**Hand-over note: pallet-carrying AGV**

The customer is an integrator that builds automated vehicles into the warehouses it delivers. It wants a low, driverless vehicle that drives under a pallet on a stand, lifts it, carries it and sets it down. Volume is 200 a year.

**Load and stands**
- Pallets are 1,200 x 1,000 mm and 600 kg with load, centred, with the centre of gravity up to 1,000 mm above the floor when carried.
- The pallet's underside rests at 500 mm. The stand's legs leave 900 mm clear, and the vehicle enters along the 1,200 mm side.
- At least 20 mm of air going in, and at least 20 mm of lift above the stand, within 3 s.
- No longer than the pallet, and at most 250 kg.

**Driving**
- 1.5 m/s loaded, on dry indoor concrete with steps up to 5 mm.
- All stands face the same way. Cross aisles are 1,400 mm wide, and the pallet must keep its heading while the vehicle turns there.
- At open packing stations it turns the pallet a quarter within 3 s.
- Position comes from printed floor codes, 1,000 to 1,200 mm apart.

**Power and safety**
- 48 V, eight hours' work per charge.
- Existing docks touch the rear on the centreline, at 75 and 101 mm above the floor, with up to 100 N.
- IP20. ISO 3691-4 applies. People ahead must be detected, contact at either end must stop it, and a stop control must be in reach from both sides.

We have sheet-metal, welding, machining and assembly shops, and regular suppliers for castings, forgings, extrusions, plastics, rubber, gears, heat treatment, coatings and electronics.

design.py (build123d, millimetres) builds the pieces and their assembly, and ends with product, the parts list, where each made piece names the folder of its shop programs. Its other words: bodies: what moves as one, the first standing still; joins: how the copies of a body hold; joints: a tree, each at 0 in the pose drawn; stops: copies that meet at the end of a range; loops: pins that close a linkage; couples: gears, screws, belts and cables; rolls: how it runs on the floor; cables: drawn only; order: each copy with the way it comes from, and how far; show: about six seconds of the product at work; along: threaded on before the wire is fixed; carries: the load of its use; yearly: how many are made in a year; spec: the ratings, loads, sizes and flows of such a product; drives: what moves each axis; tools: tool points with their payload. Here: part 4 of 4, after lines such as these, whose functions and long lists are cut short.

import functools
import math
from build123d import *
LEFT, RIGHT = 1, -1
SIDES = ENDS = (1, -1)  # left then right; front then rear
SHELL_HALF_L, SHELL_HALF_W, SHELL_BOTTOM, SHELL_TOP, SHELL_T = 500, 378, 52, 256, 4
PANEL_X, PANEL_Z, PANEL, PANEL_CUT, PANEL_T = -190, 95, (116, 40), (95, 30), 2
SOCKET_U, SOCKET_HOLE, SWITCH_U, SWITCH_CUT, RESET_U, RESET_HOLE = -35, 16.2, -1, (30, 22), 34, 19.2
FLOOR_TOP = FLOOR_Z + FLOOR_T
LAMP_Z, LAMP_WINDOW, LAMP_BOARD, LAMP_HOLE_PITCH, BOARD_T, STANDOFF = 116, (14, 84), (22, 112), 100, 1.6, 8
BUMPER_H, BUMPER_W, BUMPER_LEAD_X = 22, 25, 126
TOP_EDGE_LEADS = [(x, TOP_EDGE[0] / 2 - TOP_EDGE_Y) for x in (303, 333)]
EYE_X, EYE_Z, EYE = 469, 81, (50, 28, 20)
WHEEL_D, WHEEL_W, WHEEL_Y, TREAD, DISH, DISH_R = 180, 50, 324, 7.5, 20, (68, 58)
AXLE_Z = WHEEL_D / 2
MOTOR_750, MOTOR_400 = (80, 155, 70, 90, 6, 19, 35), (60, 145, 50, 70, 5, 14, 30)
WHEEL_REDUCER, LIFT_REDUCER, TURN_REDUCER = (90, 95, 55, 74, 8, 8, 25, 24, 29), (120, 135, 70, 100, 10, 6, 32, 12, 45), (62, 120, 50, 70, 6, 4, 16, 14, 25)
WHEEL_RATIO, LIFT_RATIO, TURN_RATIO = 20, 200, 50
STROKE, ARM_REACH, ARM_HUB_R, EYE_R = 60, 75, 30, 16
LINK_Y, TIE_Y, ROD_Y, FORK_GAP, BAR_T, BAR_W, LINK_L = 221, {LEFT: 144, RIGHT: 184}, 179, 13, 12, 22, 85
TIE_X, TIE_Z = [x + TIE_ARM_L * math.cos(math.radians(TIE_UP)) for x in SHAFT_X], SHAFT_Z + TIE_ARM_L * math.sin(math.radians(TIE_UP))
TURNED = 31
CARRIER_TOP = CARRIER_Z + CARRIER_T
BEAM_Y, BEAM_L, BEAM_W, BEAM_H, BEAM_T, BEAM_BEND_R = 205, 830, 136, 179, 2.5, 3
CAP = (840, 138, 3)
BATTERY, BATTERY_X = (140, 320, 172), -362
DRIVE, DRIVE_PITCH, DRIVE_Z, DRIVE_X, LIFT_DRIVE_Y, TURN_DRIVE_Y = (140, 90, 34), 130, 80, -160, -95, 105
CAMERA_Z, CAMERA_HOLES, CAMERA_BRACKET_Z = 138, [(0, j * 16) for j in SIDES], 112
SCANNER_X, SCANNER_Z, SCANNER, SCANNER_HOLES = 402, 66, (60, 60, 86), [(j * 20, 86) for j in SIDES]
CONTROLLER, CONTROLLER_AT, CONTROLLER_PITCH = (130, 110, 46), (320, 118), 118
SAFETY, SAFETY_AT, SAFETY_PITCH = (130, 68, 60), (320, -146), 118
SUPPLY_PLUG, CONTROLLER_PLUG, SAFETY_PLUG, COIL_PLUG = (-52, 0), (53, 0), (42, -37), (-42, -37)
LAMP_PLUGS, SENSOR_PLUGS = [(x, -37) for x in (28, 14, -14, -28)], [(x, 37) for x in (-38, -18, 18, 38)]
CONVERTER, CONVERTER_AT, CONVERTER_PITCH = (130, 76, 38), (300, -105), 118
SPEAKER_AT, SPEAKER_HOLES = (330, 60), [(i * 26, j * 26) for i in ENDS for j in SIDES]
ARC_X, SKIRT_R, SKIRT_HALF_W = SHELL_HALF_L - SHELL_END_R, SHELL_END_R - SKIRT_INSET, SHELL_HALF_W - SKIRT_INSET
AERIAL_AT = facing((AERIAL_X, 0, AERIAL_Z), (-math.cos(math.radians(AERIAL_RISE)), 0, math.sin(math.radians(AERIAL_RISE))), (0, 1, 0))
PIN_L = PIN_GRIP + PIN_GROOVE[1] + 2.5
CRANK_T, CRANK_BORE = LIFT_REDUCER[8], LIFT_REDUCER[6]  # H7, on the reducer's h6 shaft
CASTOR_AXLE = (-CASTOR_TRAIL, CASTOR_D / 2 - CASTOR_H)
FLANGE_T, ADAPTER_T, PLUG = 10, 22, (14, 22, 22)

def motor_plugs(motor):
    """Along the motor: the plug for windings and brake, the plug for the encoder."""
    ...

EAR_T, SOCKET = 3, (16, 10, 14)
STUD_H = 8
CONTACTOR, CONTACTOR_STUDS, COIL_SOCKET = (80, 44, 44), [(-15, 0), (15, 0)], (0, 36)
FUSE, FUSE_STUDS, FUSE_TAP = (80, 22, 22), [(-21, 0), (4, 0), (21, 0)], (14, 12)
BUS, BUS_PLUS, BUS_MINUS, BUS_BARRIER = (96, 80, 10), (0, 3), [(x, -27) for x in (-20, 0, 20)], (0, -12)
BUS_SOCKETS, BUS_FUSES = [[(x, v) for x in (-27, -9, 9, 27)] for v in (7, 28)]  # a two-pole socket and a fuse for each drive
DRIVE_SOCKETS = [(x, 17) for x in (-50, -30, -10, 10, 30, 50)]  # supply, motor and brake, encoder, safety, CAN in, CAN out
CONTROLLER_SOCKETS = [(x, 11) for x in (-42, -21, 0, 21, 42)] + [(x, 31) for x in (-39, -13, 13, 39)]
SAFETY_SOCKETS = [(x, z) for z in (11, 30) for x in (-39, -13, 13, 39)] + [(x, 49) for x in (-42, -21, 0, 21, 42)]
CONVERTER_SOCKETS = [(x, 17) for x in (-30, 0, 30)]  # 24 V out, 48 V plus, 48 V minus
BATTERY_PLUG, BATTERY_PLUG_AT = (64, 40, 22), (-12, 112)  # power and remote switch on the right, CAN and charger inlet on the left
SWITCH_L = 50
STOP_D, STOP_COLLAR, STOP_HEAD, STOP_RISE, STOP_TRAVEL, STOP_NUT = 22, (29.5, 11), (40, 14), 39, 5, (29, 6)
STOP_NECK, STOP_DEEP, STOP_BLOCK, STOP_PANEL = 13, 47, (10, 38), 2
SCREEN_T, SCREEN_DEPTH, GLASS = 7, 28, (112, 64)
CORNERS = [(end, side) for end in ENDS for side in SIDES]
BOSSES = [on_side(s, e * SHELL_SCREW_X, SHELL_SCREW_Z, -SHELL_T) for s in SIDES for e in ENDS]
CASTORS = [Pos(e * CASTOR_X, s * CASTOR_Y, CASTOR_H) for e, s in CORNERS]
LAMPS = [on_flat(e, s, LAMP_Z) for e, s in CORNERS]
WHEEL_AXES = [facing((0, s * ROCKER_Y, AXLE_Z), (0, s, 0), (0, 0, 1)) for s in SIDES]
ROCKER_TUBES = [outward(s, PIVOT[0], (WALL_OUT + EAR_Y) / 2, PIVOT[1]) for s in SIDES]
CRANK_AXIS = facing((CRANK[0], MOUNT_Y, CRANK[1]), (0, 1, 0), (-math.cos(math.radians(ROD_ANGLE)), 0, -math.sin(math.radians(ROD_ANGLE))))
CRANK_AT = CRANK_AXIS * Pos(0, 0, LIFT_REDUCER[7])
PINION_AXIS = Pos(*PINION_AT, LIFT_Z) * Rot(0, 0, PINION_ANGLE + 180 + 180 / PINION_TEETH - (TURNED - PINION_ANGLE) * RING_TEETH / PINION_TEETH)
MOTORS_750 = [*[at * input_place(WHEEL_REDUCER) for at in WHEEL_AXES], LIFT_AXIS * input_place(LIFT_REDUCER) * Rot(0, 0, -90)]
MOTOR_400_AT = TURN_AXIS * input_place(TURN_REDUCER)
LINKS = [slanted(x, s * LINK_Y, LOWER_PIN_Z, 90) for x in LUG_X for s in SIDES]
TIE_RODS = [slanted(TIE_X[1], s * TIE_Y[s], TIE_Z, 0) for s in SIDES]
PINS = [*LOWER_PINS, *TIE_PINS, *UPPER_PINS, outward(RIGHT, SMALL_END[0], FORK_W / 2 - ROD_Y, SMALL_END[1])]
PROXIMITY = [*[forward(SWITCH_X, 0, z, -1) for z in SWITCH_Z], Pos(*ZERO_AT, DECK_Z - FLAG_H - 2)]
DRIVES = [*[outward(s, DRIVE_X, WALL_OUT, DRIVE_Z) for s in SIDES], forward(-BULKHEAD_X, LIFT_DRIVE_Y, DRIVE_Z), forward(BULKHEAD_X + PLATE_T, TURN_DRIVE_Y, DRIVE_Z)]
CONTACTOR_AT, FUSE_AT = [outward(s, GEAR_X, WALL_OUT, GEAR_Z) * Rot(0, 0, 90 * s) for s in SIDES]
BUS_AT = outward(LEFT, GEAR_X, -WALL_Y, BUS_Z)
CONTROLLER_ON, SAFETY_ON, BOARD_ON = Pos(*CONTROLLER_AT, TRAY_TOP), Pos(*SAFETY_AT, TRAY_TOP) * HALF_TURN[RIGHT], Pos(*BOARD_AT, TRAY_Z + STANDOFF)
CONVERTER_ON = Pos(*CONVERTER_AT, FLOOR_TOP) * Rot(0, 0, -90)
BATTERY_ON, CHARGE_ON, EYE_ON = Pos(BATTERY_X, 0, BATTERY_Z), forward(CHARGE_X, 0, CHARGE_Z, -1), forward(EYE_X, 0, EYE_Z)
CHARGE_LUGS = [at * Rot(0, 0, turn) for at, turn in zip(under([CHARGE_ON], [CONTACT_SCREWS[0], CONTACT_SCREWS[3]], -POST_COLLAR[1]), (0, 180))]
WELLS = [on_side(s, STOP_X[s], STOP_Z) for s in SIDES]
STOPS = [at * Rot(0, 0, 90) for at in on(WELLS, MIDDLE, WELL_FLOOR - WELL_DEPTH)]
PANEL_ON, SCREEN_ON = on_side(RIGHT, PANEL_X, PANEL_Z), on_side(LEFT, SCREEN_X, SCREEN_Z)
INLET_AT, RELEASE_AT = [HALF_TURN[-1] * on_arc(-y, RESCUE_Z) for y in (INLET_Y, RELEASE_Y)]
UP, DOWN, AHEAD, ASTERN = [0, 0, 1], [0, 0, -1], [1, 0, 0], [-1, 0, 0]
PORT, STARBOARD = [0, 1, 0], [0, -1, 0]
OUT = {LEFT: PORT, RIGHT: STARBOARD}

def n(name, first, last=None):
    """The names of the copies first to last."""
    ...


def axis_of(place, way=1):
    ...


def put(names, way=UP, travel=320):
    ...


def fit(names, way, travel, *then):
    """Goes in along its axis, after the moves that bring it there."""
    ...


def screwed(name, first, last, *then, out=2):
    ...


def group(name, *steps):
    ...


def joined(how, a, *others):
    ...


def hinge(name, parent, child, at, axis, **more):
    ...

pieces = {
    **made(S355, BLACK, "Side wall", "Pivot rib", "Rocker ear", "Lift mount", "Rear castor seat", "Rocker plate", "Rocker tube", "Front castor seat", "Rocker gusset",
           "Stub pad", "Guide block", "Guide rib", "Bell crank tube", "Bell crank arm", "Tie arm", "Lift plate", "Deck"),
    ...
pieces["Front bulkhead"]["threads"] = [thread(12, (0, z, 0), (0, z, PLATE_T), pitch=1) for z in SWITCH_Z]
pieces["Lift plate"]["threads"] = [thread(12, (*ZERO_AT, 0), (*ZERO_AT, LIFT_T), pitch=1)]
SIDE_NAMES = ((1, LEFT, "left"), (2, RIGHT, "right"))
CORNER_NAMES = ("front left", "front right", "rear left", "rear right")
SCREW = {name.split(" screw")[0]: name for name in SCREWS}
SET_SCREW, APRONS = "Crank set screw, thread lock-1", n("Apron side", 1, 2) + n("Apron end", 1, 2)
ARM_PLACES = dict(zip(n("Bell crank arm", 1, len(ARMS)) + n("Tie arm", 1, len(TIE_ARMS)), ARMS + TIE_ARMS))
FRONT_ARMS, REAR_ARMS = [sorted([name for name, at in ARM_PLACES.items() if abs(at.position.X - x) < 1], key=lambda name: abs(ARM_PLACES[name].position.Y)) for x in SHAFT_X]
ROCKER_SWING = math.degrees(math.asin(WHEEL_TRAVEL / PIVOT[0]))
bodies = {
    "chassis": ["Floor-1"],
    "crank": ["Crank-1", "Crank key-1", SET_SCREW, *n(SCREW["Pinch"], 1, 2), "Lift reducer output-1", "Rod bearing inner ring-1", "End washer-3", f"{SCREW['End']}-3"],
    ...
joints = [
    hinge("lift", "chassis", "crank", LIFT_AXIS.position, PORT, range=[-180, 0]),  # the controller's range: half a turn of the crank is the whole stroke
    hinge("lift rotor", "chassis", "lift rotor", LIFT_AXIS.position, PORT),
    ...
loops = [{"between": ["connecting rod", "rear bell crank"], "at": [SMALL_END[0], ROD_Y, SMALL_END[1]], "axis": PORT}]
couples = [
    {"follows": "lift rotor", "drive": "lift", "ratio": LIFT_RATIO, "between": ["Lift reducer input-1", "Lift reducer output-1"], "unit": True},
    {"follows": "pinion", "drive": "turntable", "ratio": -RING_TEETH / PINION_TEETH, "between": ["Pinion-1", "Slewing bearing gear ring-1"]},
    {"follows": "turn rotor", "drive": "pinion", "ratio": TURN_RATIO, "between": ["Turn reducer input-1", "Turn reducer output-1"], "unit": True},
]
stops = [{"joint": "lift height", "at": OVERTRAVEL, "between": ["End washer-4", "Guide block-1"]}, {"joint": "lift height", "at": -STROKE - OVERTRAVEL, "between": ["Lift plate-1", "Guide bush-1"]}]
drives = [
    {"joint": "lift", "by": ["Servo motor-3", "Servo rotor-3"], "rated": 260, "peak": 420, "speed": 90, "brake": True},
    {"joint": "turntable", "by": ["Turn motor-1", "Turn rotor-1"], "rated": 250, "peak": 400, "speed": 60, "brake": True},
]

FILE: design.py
for k, side, name in SIDE_NAMES:
    bodies[f"{name} rocker"] = [*[f"{piece}-{k}" for piece in ("Rocker plate", "Rocker tube", "Front castor seat", "Rocker gusset", "Castor plate", "Wheel reducer", "Servo motor")],
                                *n("Pivot bush", 2 * k - 1, 2 * k), *n(SCREW["Castor"], 4 * k - 3, 4 * k), *n(SCREW["Motor"], 4 * k - 3, 4 * k), *n(SCREW["Wheel reducer"], 8 * k - 7, 8 * k)]
    bodies[f"{name} wheel"] = [f"{piece}-{k}" for piece in ("Wheel hub", "Tyre", "Wheel key", "Wheel reducer output", "End washer", SCREW["End"])]
    bodies[f"{name} rotor"] = [f"Servo rotor-{k}", f"Wheel reducer input-{k}"]
    bodies[f"{name} tie rod"] = [f"Tie rod-{k}", *n("Eye bush", 7 + 2 * k, 8 + 2 * k)]
    joints += [
        hinge(f"{name} rocker", "chassis", f"{name} rocker", ROCKER_TUBES[k - 1].position, PORT, range=[-ROCKER_SWING, ROCKER_SWING], holds_by="load"),  # follows bumps and dips of the floor
        hinge(f"{name} wheel", f"{name} rocker", f"{name} wheel", (0, side * (WHEEL_Y + WHEEL_W / 2), AXLE_Z), PORT),
        hinge(f"{name} rotor", f"{name} rocker", f"{name} rotor", MOTORS_750[k - 1].position, PORT),
        hinge(f"{name} tie rod", "rear bell crank", f"{name} tie rod", TIE_RODS[k - 1].position, PORT),
    ]
    bodies[f"{name} stop button"] = [f"Emergency stop button head-{k}"]
    joints.append({"name": f"{name} stop button", "type": "slide", "on": "chassis", "moves": f"{name} stop button", "at": list(STOPS[k - 1].position), "axis": axis_of(STOPS[k - 1], -1), "range": [0, STOP_TRAVEL]})
    loops.append({"between": [f"{name} tie rod", "front bell crank"], "at": [TIE_X[0], side * TIE_Y[side], TIE_Z], "axis": PORT})
    couples.append({"follows": f"{name} rotor", "drive": f"{name} wheel", "ratio": WHEEL_RATIO, "between": [f"Wheel reducer input-{k}", f"Wheel reducer output-{k}"], "unit": True})
    stops += [{"joint": f"{name} rocker", "at": way * ROCKER_SWING, "between": [f"Wheel reducer-{k}", f"Rocker buffer-{k + 1 + way}"]} for way in (-1, 1)]
    drives.append({"joint": f"{name} wheel", "by": [f"Servo motor-{k}", f"Servo rotor-{k}"], "rated": 45, "peak": 120, "speed": 960, "brake": True})
for k, (name, castor, link) in enumerate(zip(CORNER_NAMES, CASTORS, LINKS), 1):
    end, side = name.split()
    bodies[f"{name} castor"], bodies[f"{name} castor wheel"] = [f"Castor fork-{k}"], [f"Castor wheel-{k}"]
    bodies[f"{name} link"] = [f"Lift link-{k}", *n("Eye bush", 2 * k - 1, 2 * k)]
    joints += [
        hinge(f"{name} castor", f"{side} rocker" if end == "front" else "chassis", f"{name} castor", castor.position, UP),
        hinge(f"{name} castor wheel", f"{name} castor", f"{name} castor wheel", castor.position + Vector(CASTOR_AXLE[0], 0, CASTOR_AXLE[1]), PORT),
        hinge(f"{name} link", f"{end} bell crank", f"{name} link", link.position, PORT),
    ]
    loops.append({"between": [f"{name} link", "lift frame"], "at": list(link.position + Vector(0, 0, LINK_L)), "axis": PORT})

# Welds are MIG fillets, stitched on the thin sheet.
# Bushes, clinch nuts and standoffs are drawn as they sit once pressed in, without their oversize
PIN_FORKS = [*n("Bell crank arm", 2, 8)[::2], *n("Tie arm", 1, 7)[::2], *n("Lift lug", 1, 4), "Bell crank arm-9"]
CROSS_PLATES = ["Front bulkhead-1", "Rear bulkhead-1", "Middle bulkhead-1", "Pivot rib-1"]

joins = [
    *joined("weld", "Floor-1", CROSS_PLATES, "Lift mount-1", n("Side wall", 1, 2), n("Rocker ear", 1, 2), n("Battery stop", 1, 2), "Front skirt-1", "Rear skirt-1"),
    *joined("weld", "Lift mount-1", "Rear bulkhead-1", "Middle bulkhead-1"), *joined("weld", "Lift plate-1", "Pinion guard-1", APRONS),
    *joined("weld", "Front bulkhead-1", "Guide block-1", n("Guide rib", 1, 2)), *joined("weld", "Guide block-1", n("Guide rib", 1, 2)), ["Guide block-2", "Rear bulkhead-1", "weld"],
    ["Crank-1", "Lift reducer output-1", "clamp"],
    *joined("weld", "Front skirt-1", "Shell boss-1", "Shell boss-3"), *joined("weld", "Rear skirt-1", "Shell boss-2", "Shell boss-4"),
    *joined("weld", "Bell crank tube-1", FRONT_ARMS), *joined("weld", "Bell crank tube-2", REAR_ARMS),
    *joined("weld", "Carrier plate-1", n("Carrier end rim", 1, 2), n("Carrier side rim", 1, 2), n("Beam side", 1, 4), n("Beam end", 1, 4)),
    *joined("press", "Connecting rod-1", "Eye bush-13", "Rod bearing outer ring-1"), *joined("press", "Lift plate-1", "Ring dowel-1", "Diamond pin-1"),
    *joined("press", "Front skirt-1", n("Standoff", 1, 4)), *joined("press", "Rear skirt-1", n("Standoff", 5, 8)), *joined("press", "Control tray-1", n("Standoff", 9, 14)),
    *joined("glue", "Front skirt-1", "Left lens-1", "Right lens-1", "Bumper-1"), *joined("glue", "Rear skirt-1", "Left lens-2", "Right lens-2", "Bumper-2"),
    *joined("glue", "Shell-1", n("Stop button well", 1, 2), "Top edge-1"), *joined("glue", "Floor-1", n("Rocker buffer", 1, 2)),
    *joined("press", "Control tray-1", n("Clinch nut M4", 1, 4)), *joined("press", "Scanner bracket-1", n("Clinch nut M4", 5, 8), n("Clinch nut M5", 1, 2)),
    *joined("press", "Battery cradle-1", n("Clinch nut M5", 3, 5)), ["Battery foam-1", "Battery clamp-1", "glue"],
    ["Main switch-1", "Switch panel-1", "snap"], ["Bulkhead edge trim-1", "Front bulkhead-1", "snap"], ["Tray edge trim-1", "Control tray-1", "snap"],
    *[[f"Circlip-{k}", f"Link pin-{k}", "snap"] for k in range(1, len(PINS) + 1)],
    *[[f"Link pin-{k}", cheek, "press"] for k, cheek in enumerate(PIN_FORKS, 1)],
    *[join for k in range(1, 5) for join in joined("press", f"Lift link-{k}", n("Eye bush", 2 * k - 1, 2 * k))],
]
for k in (1, 2):
    joins += [
        *joined("weld", f"Side wall-{k}", CROSS_PLATES, f"Rear castor seat-{k}", f"Guide rib-{k}", n("Stub pad", 2 * k - 1, 2 * k)), *joined("weld", f"Rocker ear-{k}", "Pivot rib-1", "Front bulkhead-1"),
        *joined("weld", f"Castor rib-{k}", "Floor-1", f"Side wall-{k}", f"Rear castor seat-{k}"),
        *joined("weld", f"Rocker plate-{k}", f"Rocker tube-{k}", f"Front castor seat-{k}", f"Rocker gusset-{k}"), [f"Rocker gusset-{k}", f"Front castor seat-{k}", "weld"],
        *[join for side in n("Beam side", 2 * k - 1, 2 * k) for join in joined("weld", side, n("Beam rib", 2 * k - 1, 2 * k), n("Beam end", 2 * k - 1, 2 * k), f"Beam cap-{k}")],
        *joined("press", f"Rocker tube-{k}", n("Pivot bush", 2 * k - 1, 2 * k)), *joined("press", f"Bell crank tube-{k}", n("Pivot bush", 2 * k + 3, 2 * k + 4)),
        *joined("press", f"Tie rod-{k}", n("Eye bush", 2 * k + 7, 2 * k + 8)), [f"Guide block-{k}", f"Guide bush-{k}", "press"],
        [f"Tyre-{k}", f"Wheel hub-{k}", "overmould"], [f"Rocker buffer-{k + 2}", f"Wall bridge-{k}", "glue"], [f"Wall edge trim-{k}", f"Side wall-{k}", "snap"],
    ]

RISE = [0, 0, 400]


def gearmotor(reducer, k, motor, rotor, screw, first, key, place, shaft):
    """Motor and reducer, bolted together and keyed."""
    return [put([f"{reducer}-{k}", f"{reducer} input-{k}", f"{reducer} output-{k}"]), put([motor, rotor], axis_of(place, -1), 60), screwed(screw, first, first + 3), put([key], list(Plane(shaft).x_dir), 30)]


def pin_in(k, *then):
    return [fit([f"Link pin-{k}"], axis_of(PINS[k - 1]), PIN_L + 1, *then), fit([f"Circlip-{k}"], axis_of(PINS[k - 1], -1), 5, *then)]


def bell_crank(k, arms):
    welds = [put([name], OUT[LEFT if ARM_PLACES[name].position.Y > 0 else RIGHT], 130) for name in arms]
    return group(f"bell crank {k}", put([f"Bell crank tube-{k}"]), *welds, put([f"Pivot bush-{2 * k + 3}"], PORT, 30), put([f"Pivot bush-{2 * k + 4}"], STARBOARD, 30))


def bushed(bar, first, last):
    return group(bar, put([bar]), put(n("Eye bush", first, last), PORT, 20))


order = [
    # The chassis is welded, reamed at its pivots and guides, and coated.
    put(["Floor-1"]), put(["Rear bulkhead-1", "Middle bulkhead-1"]), put(["Lift mount-1"]), put(["Pivot rib-1", "Front bulkhead-1"]), put(n("Guide block", 1, 2)),
    *[group(f"wall {k}", put([f"Side wall-{k}"]), put([f"Rear castor seat-{k}"], ASTERN, 120), put([f"Castor rib-{k}"], DOWN, 40),
            put(n("Stub pad", 2 * k - 1, 2 * k), OUT[side], 20)) for k, side, _ in SIDE_NAMES],
    put(["@wall 1"]), put(["@wall 2"]), put(n("Guide rib", 1, 2)), put(n("Rocker ear", 1, 2)), put(n("Battery stop", 1, 2)),
    group("front skirt", put(["Front skirt-1"]), *[put([f"Shell boss-{k}"], axis_of(BOSSES[k - 1]), 20) for k in (1, 3)]), put(["@front skirt"]),
    group("rear skirt", put(["Rear skirt-1"]), *[put([f"Shell boss-{k}"], axis_of(BOSSES[k - 1]), 20) for k in (2, 4)]), put(["@rear skirt"]),
    # Guide bushes, edge trims, lamps, rear castors and the lower buffers
    put(n("Guide bush", 1, 2)), put(["Bulkhead edge trim-1"], AHEAD, 20), put(["Wall edge trim-1"], PORT, 20), put(["Wall edge trim-2"], STARBOARD, 20),
    *[step for k, at in enumerate(LAMPS, 1) for step in (put(n("Standoff", 2 * k - 1, 2 * k), axis_of(at), 20), fit([f"Lamp board-{k}"], axis_of(at, -1), 10, RISE), screwed(SCREW["Board"], 2 * k - 1, 2 * k, RISE, out=10))],
    *[put([f"Castor plate-{k}", f"Castor fork-{k}", f"Castor wheel-{k}"], DOWN, 120) for k in (3, 4)], screwed(SCREW["Castor"], 9, 16), put(n("Rocker buffer", 1, 2)),
    # Lift drive and floor camera
    fit(["Servo drive-3"], AHEAD, 10, RISE), screwed(SCREW["Unit"], 5, 6),
    fit(["Camera bracket-1"], AHEAD, 10, RISE), screwed(SCREW["Bracket"], 11, 12), put(["Floor camera-1"], DOWN, 140), screwed(SCREW["Unit"], 19, 20),
    group("lift gearmotor", *gearmotor("Lift reducer", 1, "Servo motor-3", "Servo rotor-3", SCREW["Motor"], 9, "Crank key-1", MOTORS_750[2], CRANK_AXIS)),
    fit(["@lift gearmotor"], STARBOARD, LIFT_REDUCER[7] + CRANK_T + 1, RISE), screwed(SCREW["Lift reducer"], 1, 6, RISE, out=50),
    group("crank", put(["Crank-1"]), put([SET_SCREW], list(Plane(CRANK_AT).x_dir), 15)), fit(["@crank"], PORT, CRANK_T + 1, RISE), screwed(SCREW["Pinch"], 1, 2, RISE),
    group("rod", put(["Connecting rod-1"]), put(["Eye bush-13"], PORT, 20), put(["Rod bearing inner ring-1", "Rod bearing outer ring-1"], PORT, 25)), fit(["@rod"], PORT, 20, RISE),
    fit(["End washer-3"], PORT, 10, RISE), screwed(SCREW["End"], 3, 3),
]
for k, side, name in SIDE_NAMES:  # each drive unit is built on the bench, lowered in and pinned
    order += [
        group(f"{name} gearmotor", *gearmotor("Wheel reducer", k, f"Servo motor-{k}", f"Servo rotor-{k}", SCREW["Motor"], 4 * k - 3, f"Wheel key-{k}", MOTORS_750[k - 1], WHEEL_AXES[k - 1])),
        group(f"{name} drive unit", put([f"Rocker plate-{k}"]), put([f"Rocker tube-{k}"], OUT[-side], 80), put([f"Front castor seat-{k}"], OUT[-side], 40), put([f"Rocker gusset-{k}"], UP, 60),
              put([f"Pivot bush-{2 * k - 1}"], OUT[side], 30), put([f"Pivot bush-{2 * k}"], OUT[-side], 30),
              put([f"Castor plate-{k}", f"Castor fork-{k}", f"Castor wheel-{k}"], DOWN, 60), screwed(SCREW["Castor"], 4 * k - 3, 4 * k),
              put([f"@{name} gearmotor"], OUT[-side], 120), screwed(SCREW["Wheel reducer"], 8 * k - 7, 8 * k)),
        put([f"@{name} drive unit"]), put([f"Rocker pin-{k}"], OUT[side], 150), screwed(SCREW["Axle"], 3 * k - 2, 3 * k),
    ]
order += [
    # The linkage is pinned together, lowered in, and caught by its four stub axles.
    bell_crank(1, FRONT_ARMS), bell_crank(2, REAR_ARMS),
    *[bushed(f"Tie rod-{k}", 2 * k + 7, 2 * k + 8) for k in (1, 2)], *[bushed(f"Lift link-{k}", 2 * k - 1, 2 * k) for k in range(1, 5)],
    group("linkage", put(["@bell crank 2"]), put(["@bell crank 1"]), put(["@Tie rod-1"]), put(["@Tie rod-2"]), *[step for k in range(5, 9) for step in pin_in(k, RISE)],
          *[put([f"@Lift link-{k}"], UP, 60) for k in (1, 2, 3, 4)], *[step for k in range(1, 5) for step in pin_in(k)]),
    fit(["@linkage"], ASTERN, 10, RISE), *pin_in(13, RISE),
]
for k, side, name in SIDE_NAMES:
    order += [
        put(n("Stub axle", 2 * k - 1, 2 * k), OUT[side], 180), screwed(SCREW["Axle"], 6 * k + 1, 6 * k + 6),
        put([f"Servo drive-{k}"]), screwed(SCREW["Unit"], 2 * k - 1, 2 * k),
        group(f"{name} bridge", put([f"Wall bridge-{k}"]), put([f"Rocker buffer-{k + 2}"], DOWN, 20)), put([f"@{name} bridge"]), screwed(SCREW["Bridge"], 8 * k - 7, 8 * k),
        put(n("Cable hook", 2 * k - 1, 2 * k)), screwed(SCREW["Unit"], 23 + 2 * k, 24 + 2 * k),
        group(f"{name} wheel", put([f"Wheel hub-{k}"]), {"put": [f"Tyre-{k}"], "in_place": "poured"}),  # the tread is moulded on its hub
        put([f"@{name} wheel"], OUT[side], 100), put([f"End washer-{k}"], OUT[side], 60), screwed(SCREW["End"], k, k),
    ]
order += [
    # Power and charging gear
    put(["Contactor-1", "Main fuse-1", "Bus block-1"]), *[screwed(SCREW["Unit"], k, k + 1) for k in (9, 11, 13)],
    *[step for name, at in (("Hand charge socket", INLET_AT), ("Brake release switch", RELEASE_AT)) for step in (put([f"{name}-1"], axis_of(at), 40), fit([f"{name} nut-1"], axis_of(at, -1), 26, RISE))],
    group("charging", put(["Charge block-1"]), put(["Charge bracket-1"], AHEAD, 40), screwed(SCREW["Block"], 1, 2), put(n("Contact post", 1, 4), AHEAD, 40),
          put(n("Charge contact", 1, 2), ASTERN, 20), screwed(SCREW["Contact"], 1, 4), put(n("Ring terminal", 1, 2), AHEAD, 20), put(n("Contact nut", 1, 4), AHEAD, 20)),
    fit(["@charging"], AHEAD, 15, RISE), screwed(SCREW["Bracket"], 9, 10, [8, 0, 0], RISE),
    group("cradle", put(["Battery cradle-1"]), put(n("Clinch nut M5", 3, 5), DOWN, 10)), put(["@cradle"]), screwed(SCREW["Bracket"], 1, 4),
    # Sensors and controls
    put(["Servo drive-4"]), screwed(SCREW["Unit"], 7, 8), fit(n("Proximity switch", 1, 2), AHEAD, 15, RISE), fit(n("Switch nut", 1, 2), AHEAD, 50, RISE),
    group("obstacle sensor", put(["Sensor bracket-1"]), put(["Obstacle sensor-1"], AHEAD, 30), screwed(SCREW["Unit"], 23, 24)), fit(["@obstacle sensor"], ASTERN, 10, RISE), screwed(SCREW["Bracket"], 7, 8),
    group("scanner", put(["Scanner bracket-1"]), put(n("Clinch nut M4", 5, 8), ASTERN, 10), put(n("Clinch nut M5", 1, 2), DOWN, 10),
          put(["Laser scanner-1"], AHEAD, 30), screwed(SCREW["Unit"], 21, 22), put(["Front recess-1"], UP, 120), screwed(SCREW["Recess"], 1, 4)),
    put(["@scanner"]), screwed(SCREW["Bracket"], 5, 6), put(["Converter-1"]), screwed(SCREW["Unit"], 29, 30), put(["Speaker-1"]), screwed(SCREW["Speaker"], 1, 4),
    group("tray", put(["Control tray-1"]), put(n("Standoff", 9, 14), DOWN, 20), put(n("Clinch nut M4", 1, 4), DOWN, 10), put(["Tray edge trim-1"], UP, 20)),
    put(["@tray"]), screwed(SCREW["Tray"], 1, 3), screwed(SCREW["Tray"], 4, 5),
    put(["Controller-1", "Safety controller-1", "Interface board-1"]), screwed(SCREW["Unit"], 15, 18), screwed(SCREW["Board"], 9, 14),
    # The lift frame with its turntable
    group("turn gearmotor", *gearmotor("Turn reducer", 1, "Turn motor-1", "Turn rotor-1", SCREW["Turn motor"], 1, "Pinion key-1", MOTOR_400_AT, PINION_AXIS)),
    group("lift frame", put(["Lift plate-1"]), put(["Pinion guard-1"], UP, 50), put(APRONS, DOWN, 50),
          *[fit([f"Lift lug-{k}"], OUT[-side], 6, [0, 0, -80]) for k, (_, side) in enumerate(CORNERS, 1)], screwed(SCREW["Lug"], 1, 8), put(["@turn gearmotor"], DOWN, 80), screwed(SCREW["Turn reducer"], 1, 4),
          put(["Ring dowel-1", "Diamond pin-1"], UP, 30), put(["Slewing bearing inner ring-1", "Slewing bearing gear ring-1"], UP, 80), screwed(SCREW["Ring"], 1, 8),
          put(["Pinion-1"], UP, 60), put(["Pinion washer-1"], UP, 30), screwed(SCREW["Pinion"], 1, 1), put(["Proximity switch-3"], UP, 70), put(["Switch nut-3"], UP, 60)),
    # It hangs on the hoist while the guide rods go in from above, and each link is swung up and pinned from the side, under the apron.
    put(["@lift frame"]), put(n("Guide rod", 1, 2)), screwed(SCREW["Guide"], 1, 8), put(n("End washer", 4, 5), DOWN, 200), screwed(SCREW["End"], 4, 5, [0, 0, -200]),
    *[step for k, (end, side) in enumerate(CORNERS, 9) for step in (put([f"Link pin-{k}"], OUT[side], 200), fit([f"Circlip-{k}"], OUT[-side], 5, [-45 * end, 0, 0], [0, 200 * side, 0]))],
    # Battery, lenses, bumpers and the shell
    put(["Battery-1"]), group("clamp", put(["Battery clamp-1"]), put(["Battery foam-1"], DOWN, 20)), put(["@clamp"]), screwed(SCREW["Clamp"], 1, 3),
    put(["Left lens-1", "Right lens-1"], AHEAD, 120), put(["Left lens-2", "Right lens-2"], ASTERN, 120), put(["Bumper-1"], AHEAD, 450), put(["Bumper-2"], ASTERN, 450),
    group("switch panel", put(["Switch panel-1"]), put(["Main switch-1", "Reset button-1", "Service socket-1"], axis_of(PANEL_ON), 40), put(["Reset button nut-1", "Service socket nut-1"], axis_of(PANEL_ON, -1), 40)),
    *[group(f"stop {k}", put([f"Emergency stop button body-{k}", f"Emergency stop button head-{k}"]), put([f"Stop button well-{k}"], axis_of(at, -1), 50), put([f"Emergency stop button nut-{k}"], axis_of(at, -1), 30))
      for k, at in enumerate(WELLS, 1)],
    group("shell", put(["Shell-1"]), put(["Top edge-1"], UP, 40), *[step for k, at in enumerate(WELLS, 1) for step in (put([f"@stop {k}"], axis_of(at), 50), put([f"Emergency stop button contacts-{k}"], axis_of(at, -1), 30))],
          put(["@switch panel"], axis_of(PANEL_ON), 50), screwed(SCREW["Panel"], 1, 4), put(n("Panel nut", 1, 4), axis_of(PANEL_ON, -1), 20),
          put(["Screen-1", "Screen glass-1"], axis_of(SCREEN_ON), 50), screwed(SCREW["Screen"], 1, 4), put(["Aerial-1"], axis_of(AERIAL_AT), 30), put(["Aerial nut-1"], axis_of(AERIAL_AT, -1), 20)),
    put(["@shell"], UP, 400), screwed(SCREW["Shell"], 1, 2), screwed(SCREW["Shell"], 3, 4),
    # Deck and carrier
    group("deck", put(["Deck-1"]), screwed(SCREW["Flag"], 1, 1)), put(["@deck"]), screwed(SCREW["Deck"], 1, 8),
    *[group(f"beam {k}", put(n("Beam side", 2 * k - 1, 2 * k)), put(n("Beam rib", 2 * k - 1, 2 * k), DOWN, 200), put(n("Beam end", 2 * k - 1, 2 * k), UP, 200), put([f"Beam cap-{k}"], UP, 40)) for k in (1, 2)],
    group("carrier", put(["Carrier plate-1"]), put(n("Carrier end rim", 1, 2), UP, 40), put(n("Carrier side rim", 1, 2), UP, 40), put(["@beam 1"], UP, 60), put(["@beam 2"], UP, 60)),
    put(["@carrier"]), screwed(SCREW["Carrier"], 1, 6),
]


# ---------------------------------------------------------------- cables

CABLE_BEND = 3.3  # radius, in diameters
RED, BLUE, ORANGE, GREEN, GREY, VIOLET, YELLOW, DARK = [f"{colour} rubber" for colour in ("#b3261e", "#23408e", "#e07b1a", "#2e7d4f", "#8a8d90", "#6a3d9a", "#d9b310", "black")]


def cable(d, finish, *corners, starts_on="chassis", carried=0):
    """Straight runs with a bend at each corner. The start and so many corners after it ride on another body."""
    points = [Vector(p) for p in corners]
    ways = [(b - a).normalized() for a, b in zip(points, points[1:])]
    through = [(starts_on, points[0], ways[0])]
    for k, (at, before, after) in enumerate(zip(points[1:], ways, ways[1:])):
        reach = CABLE_BEND * d * math.tan(math.radians(before.get_angle(after)) / 2)
        for p, way in ((at - before * reach, before), (at + after * reach, after)):
            if (p - through[-1][1]).length > 1.5 and (p - points[-1]).length > 1.5:
                through.append((starts_on if k < carried else "chassis", p, way))
    through.append(("chassis", points[-1], ways[-1]))
    return {"d": d, "finish": finish, "through": [[body, list(p), list(way)] for body, p, way in through]}


def spot(place, x, y, z):
    return (place * Pos(x, y, z)).position


def sockets(place, size, points):
    return [spot(place, x, size[1] / 2 + SOCKET[1], z) for x, z in points]


def studs(place, size, points):
    return [spot(place, x, y, size[2] + STUD_H) for x, y in points]


def plugs(place, motor):
    return [spot(place, motor[0] / 2 + PLUG[0], 0, z) for z in motor_plugs(motor)]


left_drive, right_drive, lift_drive, turn_drive = [sockets(at, DRIVE, DRIVE_SOCKETS) for at in DRIVES]
left_motor, right_motor, lift_motor, turn_motor = *[plugs(at, MOTOR_750) for at in MOTORS_750], plugs(MOTOR_400_AT, MOTOR_400)
battery = [spot(BATTERY_ON, BATTERY_PLUG_AT[0] + x, j * (BATTERY_PLUG_AT[1] + BATTERY_PLUG[1] / 2), BATTERY[2] + BATTERY_PLUG[2] / 2) for j, xs in ((RIGHT, (-20, 0, 20)), (LEFT, (20, -20))) for x in xs]
fuse = studs(FUSE_AT, FUSE, FUSE_STUDS) + sockets(FUSE_AT, FUSE, [FUSE_TAP])
bus, bus_plus, bus_minus = sockets(BUS_AT, BUS, BUS_SOCKETS), studs(BUS_AT, BUS, [BUS_PLUS])[0], studs(BUS_AT, BUS, BUS_MINUS)
contactor = studs(CONTACTOR_AT, CONTACTOR, CONTACTOR_STUDS) + sockets(CONTACTOR_AT, CONTACTOR, [COIL_SOCKET])
controller, safety, converter = sockets(CONTROLLER_ON, CONTROLLER, CONTROLLER_SOCKETS), sockets(SAFETY_ON, SAFETY, SAFETY_SOCKETS), sockets(CONVERTER_ON, CONVERTER, CONVERTER_SOCKETS)
board = [spot(BOARD_ON, x, y, BOARD_T) for x, y in (SUPPLY_PLUG, CONTROLLER_PLUG, SAFETY_PLUG, COIL_PLUG, *LAMP_PLUGS, *SENSOR_PLUGS)]
lamp, charge = [spot(at, 0, 0, -STANDOFF - BOARD_T) for at in LAMPS], [spot(at, 28, 0, 4) for at in CHARGE_LUGS]
proximity, stop_button = [spot(at, 0, 0, -SWITCH_L) for at in PROXIMITY], [spot(at, STOP_BLOCK[0] / 2, 0, -STOP_DEEP) for at in STOPS]
panel = [spot(PANEL_ON, u, 0, PANEL_T - deep) for u, deep in ((SWITCH_U, 26), (RESET_U, 30), (SOCKET_U, 22))]
inlet, release = spot(INLET_AT, 0, 0, -24), spot(RELEASE_AT, 0, 0, -24)
scanner = [(SCANNER_X + SCANNER[0] / 2 - 8, j * 12, SCANNER_Z - 8) for j in SIDES]
bumper = [(e * BUMPER_LEAD_X, -SKIRT_HALF_W, FLOOR_TOP + BUMPER_H / 2) for e in ENDS]
top_edge = [(x, y, SHELL_TOP) for x, y in TOP_EDGE_LEADS]
camera, speaker, obstacle_sensor = (31, 0, CAMERA_Z - 16), (*SPEAKER_AT, FLOOR_TOP + 30), spot(EYE_ON, 0, -EYE[1] / 2 - 6, 6)
screen, aerial = spot(SCREEN_ON, 0, 0, -SCREEN_DEPTH), spot(AERIAL_AT, 0, 0, -12)

# Supply rails
#   48 V, 80 A: battery, main fuse, the bus block's plus stud (16 mm2); from there a 30 A fuse and 2 x 4 mm2 to each servo drive (2 x 2.5 mm2 to the turntable's).
#     The main switch works the pack's own contactor, which precharges the drives before it closes; switched off, nothing outside the pack is live.
#     No stop opens that contactor, so the battery always takes the braking energy.
#   48 V, 30 A charge: rear contacts, charging contactor, main fuse (10 mm2); the contacts are dead until the controller closes that contactor.
#   48 V, 20 A hand charge: socket in the rear skirt, straight to the pack's charger inlet (2 x 4 mm2); it revives a pack that has cut itself off.
#   48 V, 5 A: the fuse's tap, converter.
#   24 V, 6.3 A: converter, interface board with a fuse for each branch; from there controller, safety controller, lamps, sensors, and the charging contactor's coil.
#   24 V, 1.8 A for the four brakes: only from the safety controller's monitored outputs, through each drive's safety cable and motor cable.
# What drives or reads each device
#   Wheel, lift and turn motors: a servo drive each, by one cable for windings and brake and one for the encoder.
#   Servo drives and battery: one CAN line from the controller, which also brings 24 V for the drives' logic, and for nothing else.
#   Each drive has its own safety cable: two STO channels and the brake's 24 V; those of the wheels also bring the encoder's signal back, for safe speed.
#   Stop buttons, bumpers and the shell's top edge, which is in series with the front bumper: safety controller. It drops STO and the brakes' 24 V of all four drives at once, tells the controller, and waits for the reset button.
#     While that button is held with the top edge's circuit still tripped and no stop button pressed, it frees the lift drive alone, and the controller raises the carrier off a trapped hand.
#   Scanner: safety controller, which picks its field by safe speed: long for 1.5 m/s, and short and narrow under 0.3 m/s, between the legs of a stand.
#     A trip ramps the drives down and then drops STO and brakes; 2 s after the field is free the robot goes on by itself.
#   Brake release: safety controller. While the key is held it frees the two wheel brakes, with STO dropped, so that the robot can be pushed.
#   Lamps and charging contactor: transistors on the interface board. Three proximity switches and the obstacle sensor: inputs of that board.
#   Scanner, floor camera, screen and service socket: controller, by Ethernet with 24 V. Speaker and aerial: controller.
# The harness runs along both walls and crosses over at the ends. Three loops feed the lift frame; the carrier has no wiring.
# It is tied to hooks, bridges and the lift plate's tie holes; ties and the cables' plugs aren't drawn, and all cores of a cable are one line
# The leads to the shell's buttons, top edge, screen and aerial have 400 mm to spare, so that it can be lifted and unplugged; they are drawn taut
cables = [
    cable(8, RED, battery[0], (-394, -176, 214), (-460, -176, 214), (-460, -176, 92), (-404, -176, 92), (-404, -308, 92), (-404, -308, 167), (-350, -308, 167), fuse[0]),  # battery plus
    cable(8, RED, fuse[1], (-350, -316, 142), (-350, -316, 208), (-350, -192, 208), (-350, -192, 153), bus_plus),  # fuse to bus
    cable(8, BLUE, battery[1], (-374, -188, 214), (-456, -188, 214), (-456, -188, 123), (-330, -188, 123), bus_minus[0]),  # battery minus
    cable(9, DARK, bus[1], (-341, -233, 236), (-341, -324, 236), (-280, -324, 236), (-280, -324, 168), (-280, -263, 168), (-210, -263, 168), right_drive[0]),  # right drive
    cable(9, DARK, bus[0], (-323, -233, 236), (-384, -233, 236), (-384, -145, 236), (-284, -145, 236), (-284, -145, 168), (-213, -145, 168), lift_drive[0]),  # lift drive
    cable(9, DARK, bus[3], (-377, -233, 232), (-377, -296, 232), (-377, -296, 152), (-256, -296, 152), (-256, -296, 212), (-256, 263, 212), (-110, 263, 212), left_drive[0]),  # left drive
    cable(7, DARK, bus[2], (-359, -233, 224), (-359, -280, 224), (-236, -280, 224), (-236, -280, 160), (-140, -280, 160), (-140, -233, 160), (60, -233, 160), (60, -233, 76), (148, -233, 76), (148, 55, 76), (204, 55, 76), (204, 55, 160), (253, 55, 160), turn_drive[0]),  # turn drive
    cable(6, RED, charge[1], (-452, 216, 75), (-408, 216, 75), (-408, 344, 75), (-408, 344, 161), (-350, 344, 161), contactor[1]),  # charge plus
    cable(6, RED, contactor[0], (-350, 352, 131), (-350, 352, 48), (-284, 352, 48), (-284, -344, 48), (-350, -344, 48), (-350, -344, 125), fuse[2]),  # charging contactor to fuse
    cable(6, BLUE, charge[0], (-452, -156, 101), (-452, -156, 60), (-452, -196, 60), (-452, -196, 123), (-370, -196, 123), bus_minus[2]),  # charge minus
    cable(7, DARK, inlet, (-394, 180, 140), (-394, 180, 214), battery[4]),  # hand charger
    cable(4, DARK, battery[2], (-354, -152, 214), (-264, -152, 214), (-264, -288, 214), (-264, -288, 94), (-191, -288, 94), panel[0]),  # main switch, to the pack's remote on/off
    cable(4, RED, fuse[3], (-288, -258, 132), (-288, -258, 160), (-248, -258, 160), (-248, -288, 160), (256, -288, 160), (256, -135, 160), (368, -135, 160), (368, -135, 46), converter[2]),  # fuse tap to converter
    cable(4, BLUE, bus_minus[1], (-350, -200, 123), (-350, -200, 152), (-308, -200, 152), (-308, -200, 196), (-308, -264, 196), (248, -264, 196), (248, -232, 196), (248, -232, 46), (248, -164, 46), (368, -164, 46), (368, -105, 46), converter[1]),  # its return
    cable(6, DARK, converter[0], (396, -75, 46), (396, -75, 168), (396, -192, 168), (262, -192, 168), (262, -192, 208), (262, -46, 208), board[0]),  # 24 V to the board
    cable(9, ORANGE, left_motor[0], (0, 128, 176), (-60, 128, 176), (-60, 128, 60), (-60, 200, 60), (-60, 200, 168), (-130, 200, 168), (-130, 263, 168), left_drive[1], starts_on="left rocker"),  # left wheel motor
    cable(5, GREEN, left_motor[1], (0, 66, 168), (-44, 66, 168), (-44, 66, 135), (-44, 228, 135), (-44, 228, 168), (-116, 228, 168), (-116, 263, 168), (-150, 263, 168), left_drive[2], starts_on="left rocker"),  # left wheel encoder
    cable(9, ORANGE, right_motor[0], (0, -128, 176), (-60, -128, 176), (-60, -128, 108), (-60, -200, 108), (-60, -200, 168), (-120, -200, 168), (-120, -263, 168), (-190, -263, 168), right_drive[1], starts_on="right rocker"),  # right wheel motor
    cable(5, GREEN, right_motor[1], (0, -66, 164), (-68, -66, 164), (-68, -66, 116), (-68, -228, 116), (-68, -228, 152), (-120, -228, 152), (-120, -263, 152), (-170, -263, 152), right_drive[2], starts_on="right rocker"),  # right wheel encoder
    cable(9, ORANGE, lift_motor[0], (-116, -100, 196), (-116, -40, 196), (-213, -40, 196), (-213, -125, 196), lift_drive[1]),  # lift motor
    cable(5, GREEN, lift_motor[1], (-116, -162, 180), (-116, -105, 180), (-213, -105, 180), lift_drive[2]),  # lift encoder
    cable(8, ORANGE, turn_motor[0], (154, 15, 273), (196, 90, 273), (196, 165, 273), (196, 165, 162), (196, 75, 162), (253, 75, 162), turn_drive[1], starts_on="lift frame", carried=3),  # turn motor
    cable(5, GREEN, turn_motor[1], (154, 71, 262), (186, 120, 262), (186, 176, 262), (186, 176, 153), (196, 95, 153), (253, 95, 153), turn_drive[2], starts_on="lift frame", carried=3),  # its encoder
    cable(5, VIOLET, controller[0], (278, 200, 189), (324, 200, 189), (324, 200, 156), (324, 155, 156), (253, 155, 156), turn_drive[5]),  # CAN: controller to turn drive
    cable(5, VIOLET, turn_drive[4], (253, 135, 164), (296, 135, 164), (296, -263, 164), (-110, -263, 164), right_drive[5]),  # CAN: on to the right drive
    cable(5, VIOLET, right_drive[4], (-130, -263, 152), (-130, -65, 152), (-213, -65, 152), lift_drive[4]),  # CAN: on to the lift drive
    cable(5, VIOLET, lift_drive[5], (-213, -45, 208), (-213, -132, 208), (-213, -132, 168), (-256, -132, 168), (-256, -132, 204), (-256, 263, 204), (-190, 263, 204), left_drive[4]),  # CAN: on to the left drive
    cable(5, VIOLET, left_drive[5], (-210, 263, 180), (-354, 263, 180), (-354, 263, 214), battery[3]),  # CAN: on to the battery
    cable(7, GREY, board[1], (367, -46, 209), (256, -46, 209), (256, 208, 209), (359, 208, 209), controller[8]),  # controller: 24 V, inputs and outputs
    cable(6, GREEN, camera, (52, 0, 122), (52, 0, 76), (140, 0, 76), (140, 148, 76), (224, 148, 76), (224, 148, 148), (299, 148, 148), (299, 204, 148), (299, 204, 189), controller[1]),  # floor camera
    cable(6, GREEN, scanner[0], (424, 64, 58), (362, 64, 58), (362, 64, 148), (362, 204, 148), (362, 204, 189), controller[4]),  # scanner
    cable(6, GREEN, screen, (-189, 272, 164), (281, 272, 164), (281, 204, 164), (281, 204, 209), controller[5]),  # screen
    cable(6, GREEN, panel[2], (-225, -296, 94), (-225, -296, 164), (307, -296, 164), (307, 204, 164), (307, 204, 209), controller[6]),  # service socket
    cable(6, YELLOW, safety[3], (281, -263, 189), (-150, -263, 189), right_drive[3]),  # right drive: STO A and B, brake supply, safe speed
    cable(6, YELLOW, safety[1], (333, -212, 189), (380, -212, 189), (380, 8, 189), (260, 8, 189), (260, 263, 189), (-170, 263, 189), left_drive[3]),  # left drive: STO A and B, brake supply, safe speed
    cable(5, YELLOW, safety[7], (281, -272, 208), (281, -272, 164), (-112, -272, 164), (-112, -232, 164), (-112, -232, 200), (-156, -232, 200), (-156, -232, 152), (-156, -85, 152), (-213, -85, 152), lift_drive[3]),  # lift drive: STO A and B, brake supply
    cable(5, YELLOW, safety[2], (307, -220, 189), (344, -220, 189), (344, -220, 156), (344, 115, 156), (253, 115, 156), turn_drive[3]),  # turn drive: STO A and B, brake supply
    cable(5, YELLOW, stop_button[0], (214, 260, 195), (252, 260, 195), (252, 212, 195), (252, 212, 160), (380, 212, 160), (380, -216, 160), (380, -216, 227), (341, -216, 227), safety[9]),  # left stop button
    cable(5, YELLOW, stop_button[1], (278, -280, 195), (278, -280, 156), (278, -208, 156), (320, -208, 156), (320, -208, 227), safety[10]),  # right stop button
    cable(6, YELLOW, scanner[1], (424, -60, 58), (359, -60, 58), (359, -60, 148), (359, -212, 148), (359, -212, 189), safety[0]),  # scanner's safe outputs and field inputs
    cable(4, YELLOW, panel[1], (-156, -304, 94), (-104, -304, 94), (-104, -304, 172), (-104, -260, 172), (307, -260, 172), (307, -260, 208), safety[6]),  # reset button
    cable(4, YELLOW, release, (-408, 222, 140), (-408, 222, 184), (-408, 268, 184), (276, 268, 184), (276, 196, 184), (248, 196, 184), (248, -204, 184), (248, -204, 227), (278, -204, 227), safety[12]),  # brake release
    cable(4, YELLOW, bumper[0], (126, -348, 40), (333, -348, 40), (333, -348, 230), (333, -314, 230), top_edge[1]),  # front bumper, to the top edge
    cable(4, YELLOW, top_edge[0], (303, -314, 208), (333, -314, 208), safety[5]),  # top edge and front bumper, in series
    cable(4, YELLOW, bumper[1], (-126, -304, 40), (-96, -304, 40), (-96, -304, 180), (-96, -260, 180), (299, -260, 180), (299, -260, 227), safety[11]),  # rear bumper
    cable(5, GREY, board[2], (356, -83, 227), (396, -83, 227), (396, -208, 227), (362, -208, 227), safety[8]),  # safety controller: 24 V
    cable(4, GREY, safety[4], (359, -204, 208), (388, -204, 208), (388, -204, 160), (388, 200, 160), (388, 200, 189), (341, 200, 189), controller[3]),  # safety controller to controller: stop state and warning field
    cable(4, GREY, contactor[2], (-104, 282, 146), (-104, 282, 200), (256, 282, 200), (256, -44, 200), (300, -44, 200), (300, -83, 200), (272, -83, 200), board[3]),  # charging contactor's coil
    cable(4, GREY, lamp[0], (396, 322, 116), (396, 322, 164), (396, 16, 164), (342, 16, 164), (342, 16, 200), (342, -83, 200), board[4]),  # front left lamp
    cable(4, GREY, lamp[1], (400, -322, 116), (400, -322, 172), (400, -83, 172), (400, -83, 200), (328, -83, 200), board[5]),  # front right lamp
    cable(4, GREY, lamp[2], (-400, 322, 116), (-400, 322, 180), (-400, 272, 180), (260, 272, 180), (260, 272, 216), (260, -83, 216), (300, -83, 216), board[6]),  # rear left lamp
    cable(4, GREY, lamp[3], (-396, -322, 116), (-396, -268, 116), (-396, -268, 200), (256, -268, 200), (256, -56, 200), (286, -56, 200), (286, -83, 200), board[7]),  # rear right lamp
    cable(4, GREY, proximity[0], (324, 0, 161), (324, 28, 161), (324, 28, 200), (324, -9, 200), (296, -9, 200), board[9]),  # lift raised
    cable(4, GREY, proximity[1], (332, 0, 104), (332, 28, 104), (332, 28, 200), (332, -9, 200), board[10]),  # lift lowered
    cable(4, GREY, obstacle_sensor, (475, 0, 40), (475, 64, 40), (392, 64, 40), (392, 28, 40), (316, 28, 40), (316, 28, 200), (352, 28, 200), (352, -9, 200), board[11]),  # obstacle sensor
    cable(3, DARK, speaker, (330, 60, 168), (300, 60, 168), (300, 176, 168), (320, 176, 168), (320, 196, 168), (320, 196, 189), controller[2]),  # speaker
    cable(3, DARK, aerial, (-460, 0, 223), (-460, 0, 188), (-460, 192, 188), (-440, 192, 188), (-440, 268, 188), (272, 268, 188), (272, 200, 188), (272, 200, 209), (333, 200, 209), controller[7]),  # aerial
    cable(4, GREY, proximity[2], (100, 235, 260), (128, 190, 260), (184, 190, 260), (184, 190, 146), (276, 190, 146), (276, 190, 228), (276, -9, 228), board[8], starts_on="lift frame", carried=3),  # turntable zero
]

PAYLOAD_KG = 600

product = {
    "name": "Warehouse pallet lifting AGV",
    "yearly": 200,
    "pieces": pieces,
    "bodies": bodies,
    "joins": joins,
    "joints": joints,
    "stops": stops,
    "loops": loops,
    "couples": couples,
    "drives": drives,
    "tools": [{"on": "Carrier plate-1", "at": [0, 0, CARRIER_TOP + BEAM_H + CAP[2]], "payload_kg": PAYLOAD_KG}],  # midway between the beams' tops, which share the load
    "rolls": {"along": AHEAD, "wheels": [["left wheel", "Tyre-1"], ["right wheel", "Tyre-2"], *[[f"{name} castor wheel", f"Castor wheel-{k}"] for k, name in enumerate(CORNER_NAMES, 1)]]},
    "carries": [{"on": n("Beam cap", 1, 2), "newtons": round(PAYLOAD_KG * 9.81)}],
    "cables": cables,
    "order": order,
    "show": [
        {"light": True, "seconds": 0.3},
        {"move": {"turntable": -TURNED}, "seconds": 0.8},
        {"move": {"lift": -180}, "seconds": 1.4},
        {"move": {"roll": 500}, "seconds": 1.2},
        {"move": {"lift": 0}, "seconds": 1.4},
        {"move": {"turntable": 90 - TURNED}, "seconds": 1.5},
        {"move": {"roll": 0}, "seconds": 1.2},
    ],
    "spec": {"grams": 230000, "volts": 48, "watts": 140, "run_hours": 8, "ip": 20,
             "work": [{"drive": "lift", "by": "motor", "out": "lift height", "travel": STROKE, "newtons": round(PAYLOAD_KG * 9.81), "rated": 1000 * drives[0]["rated"]}]},
}
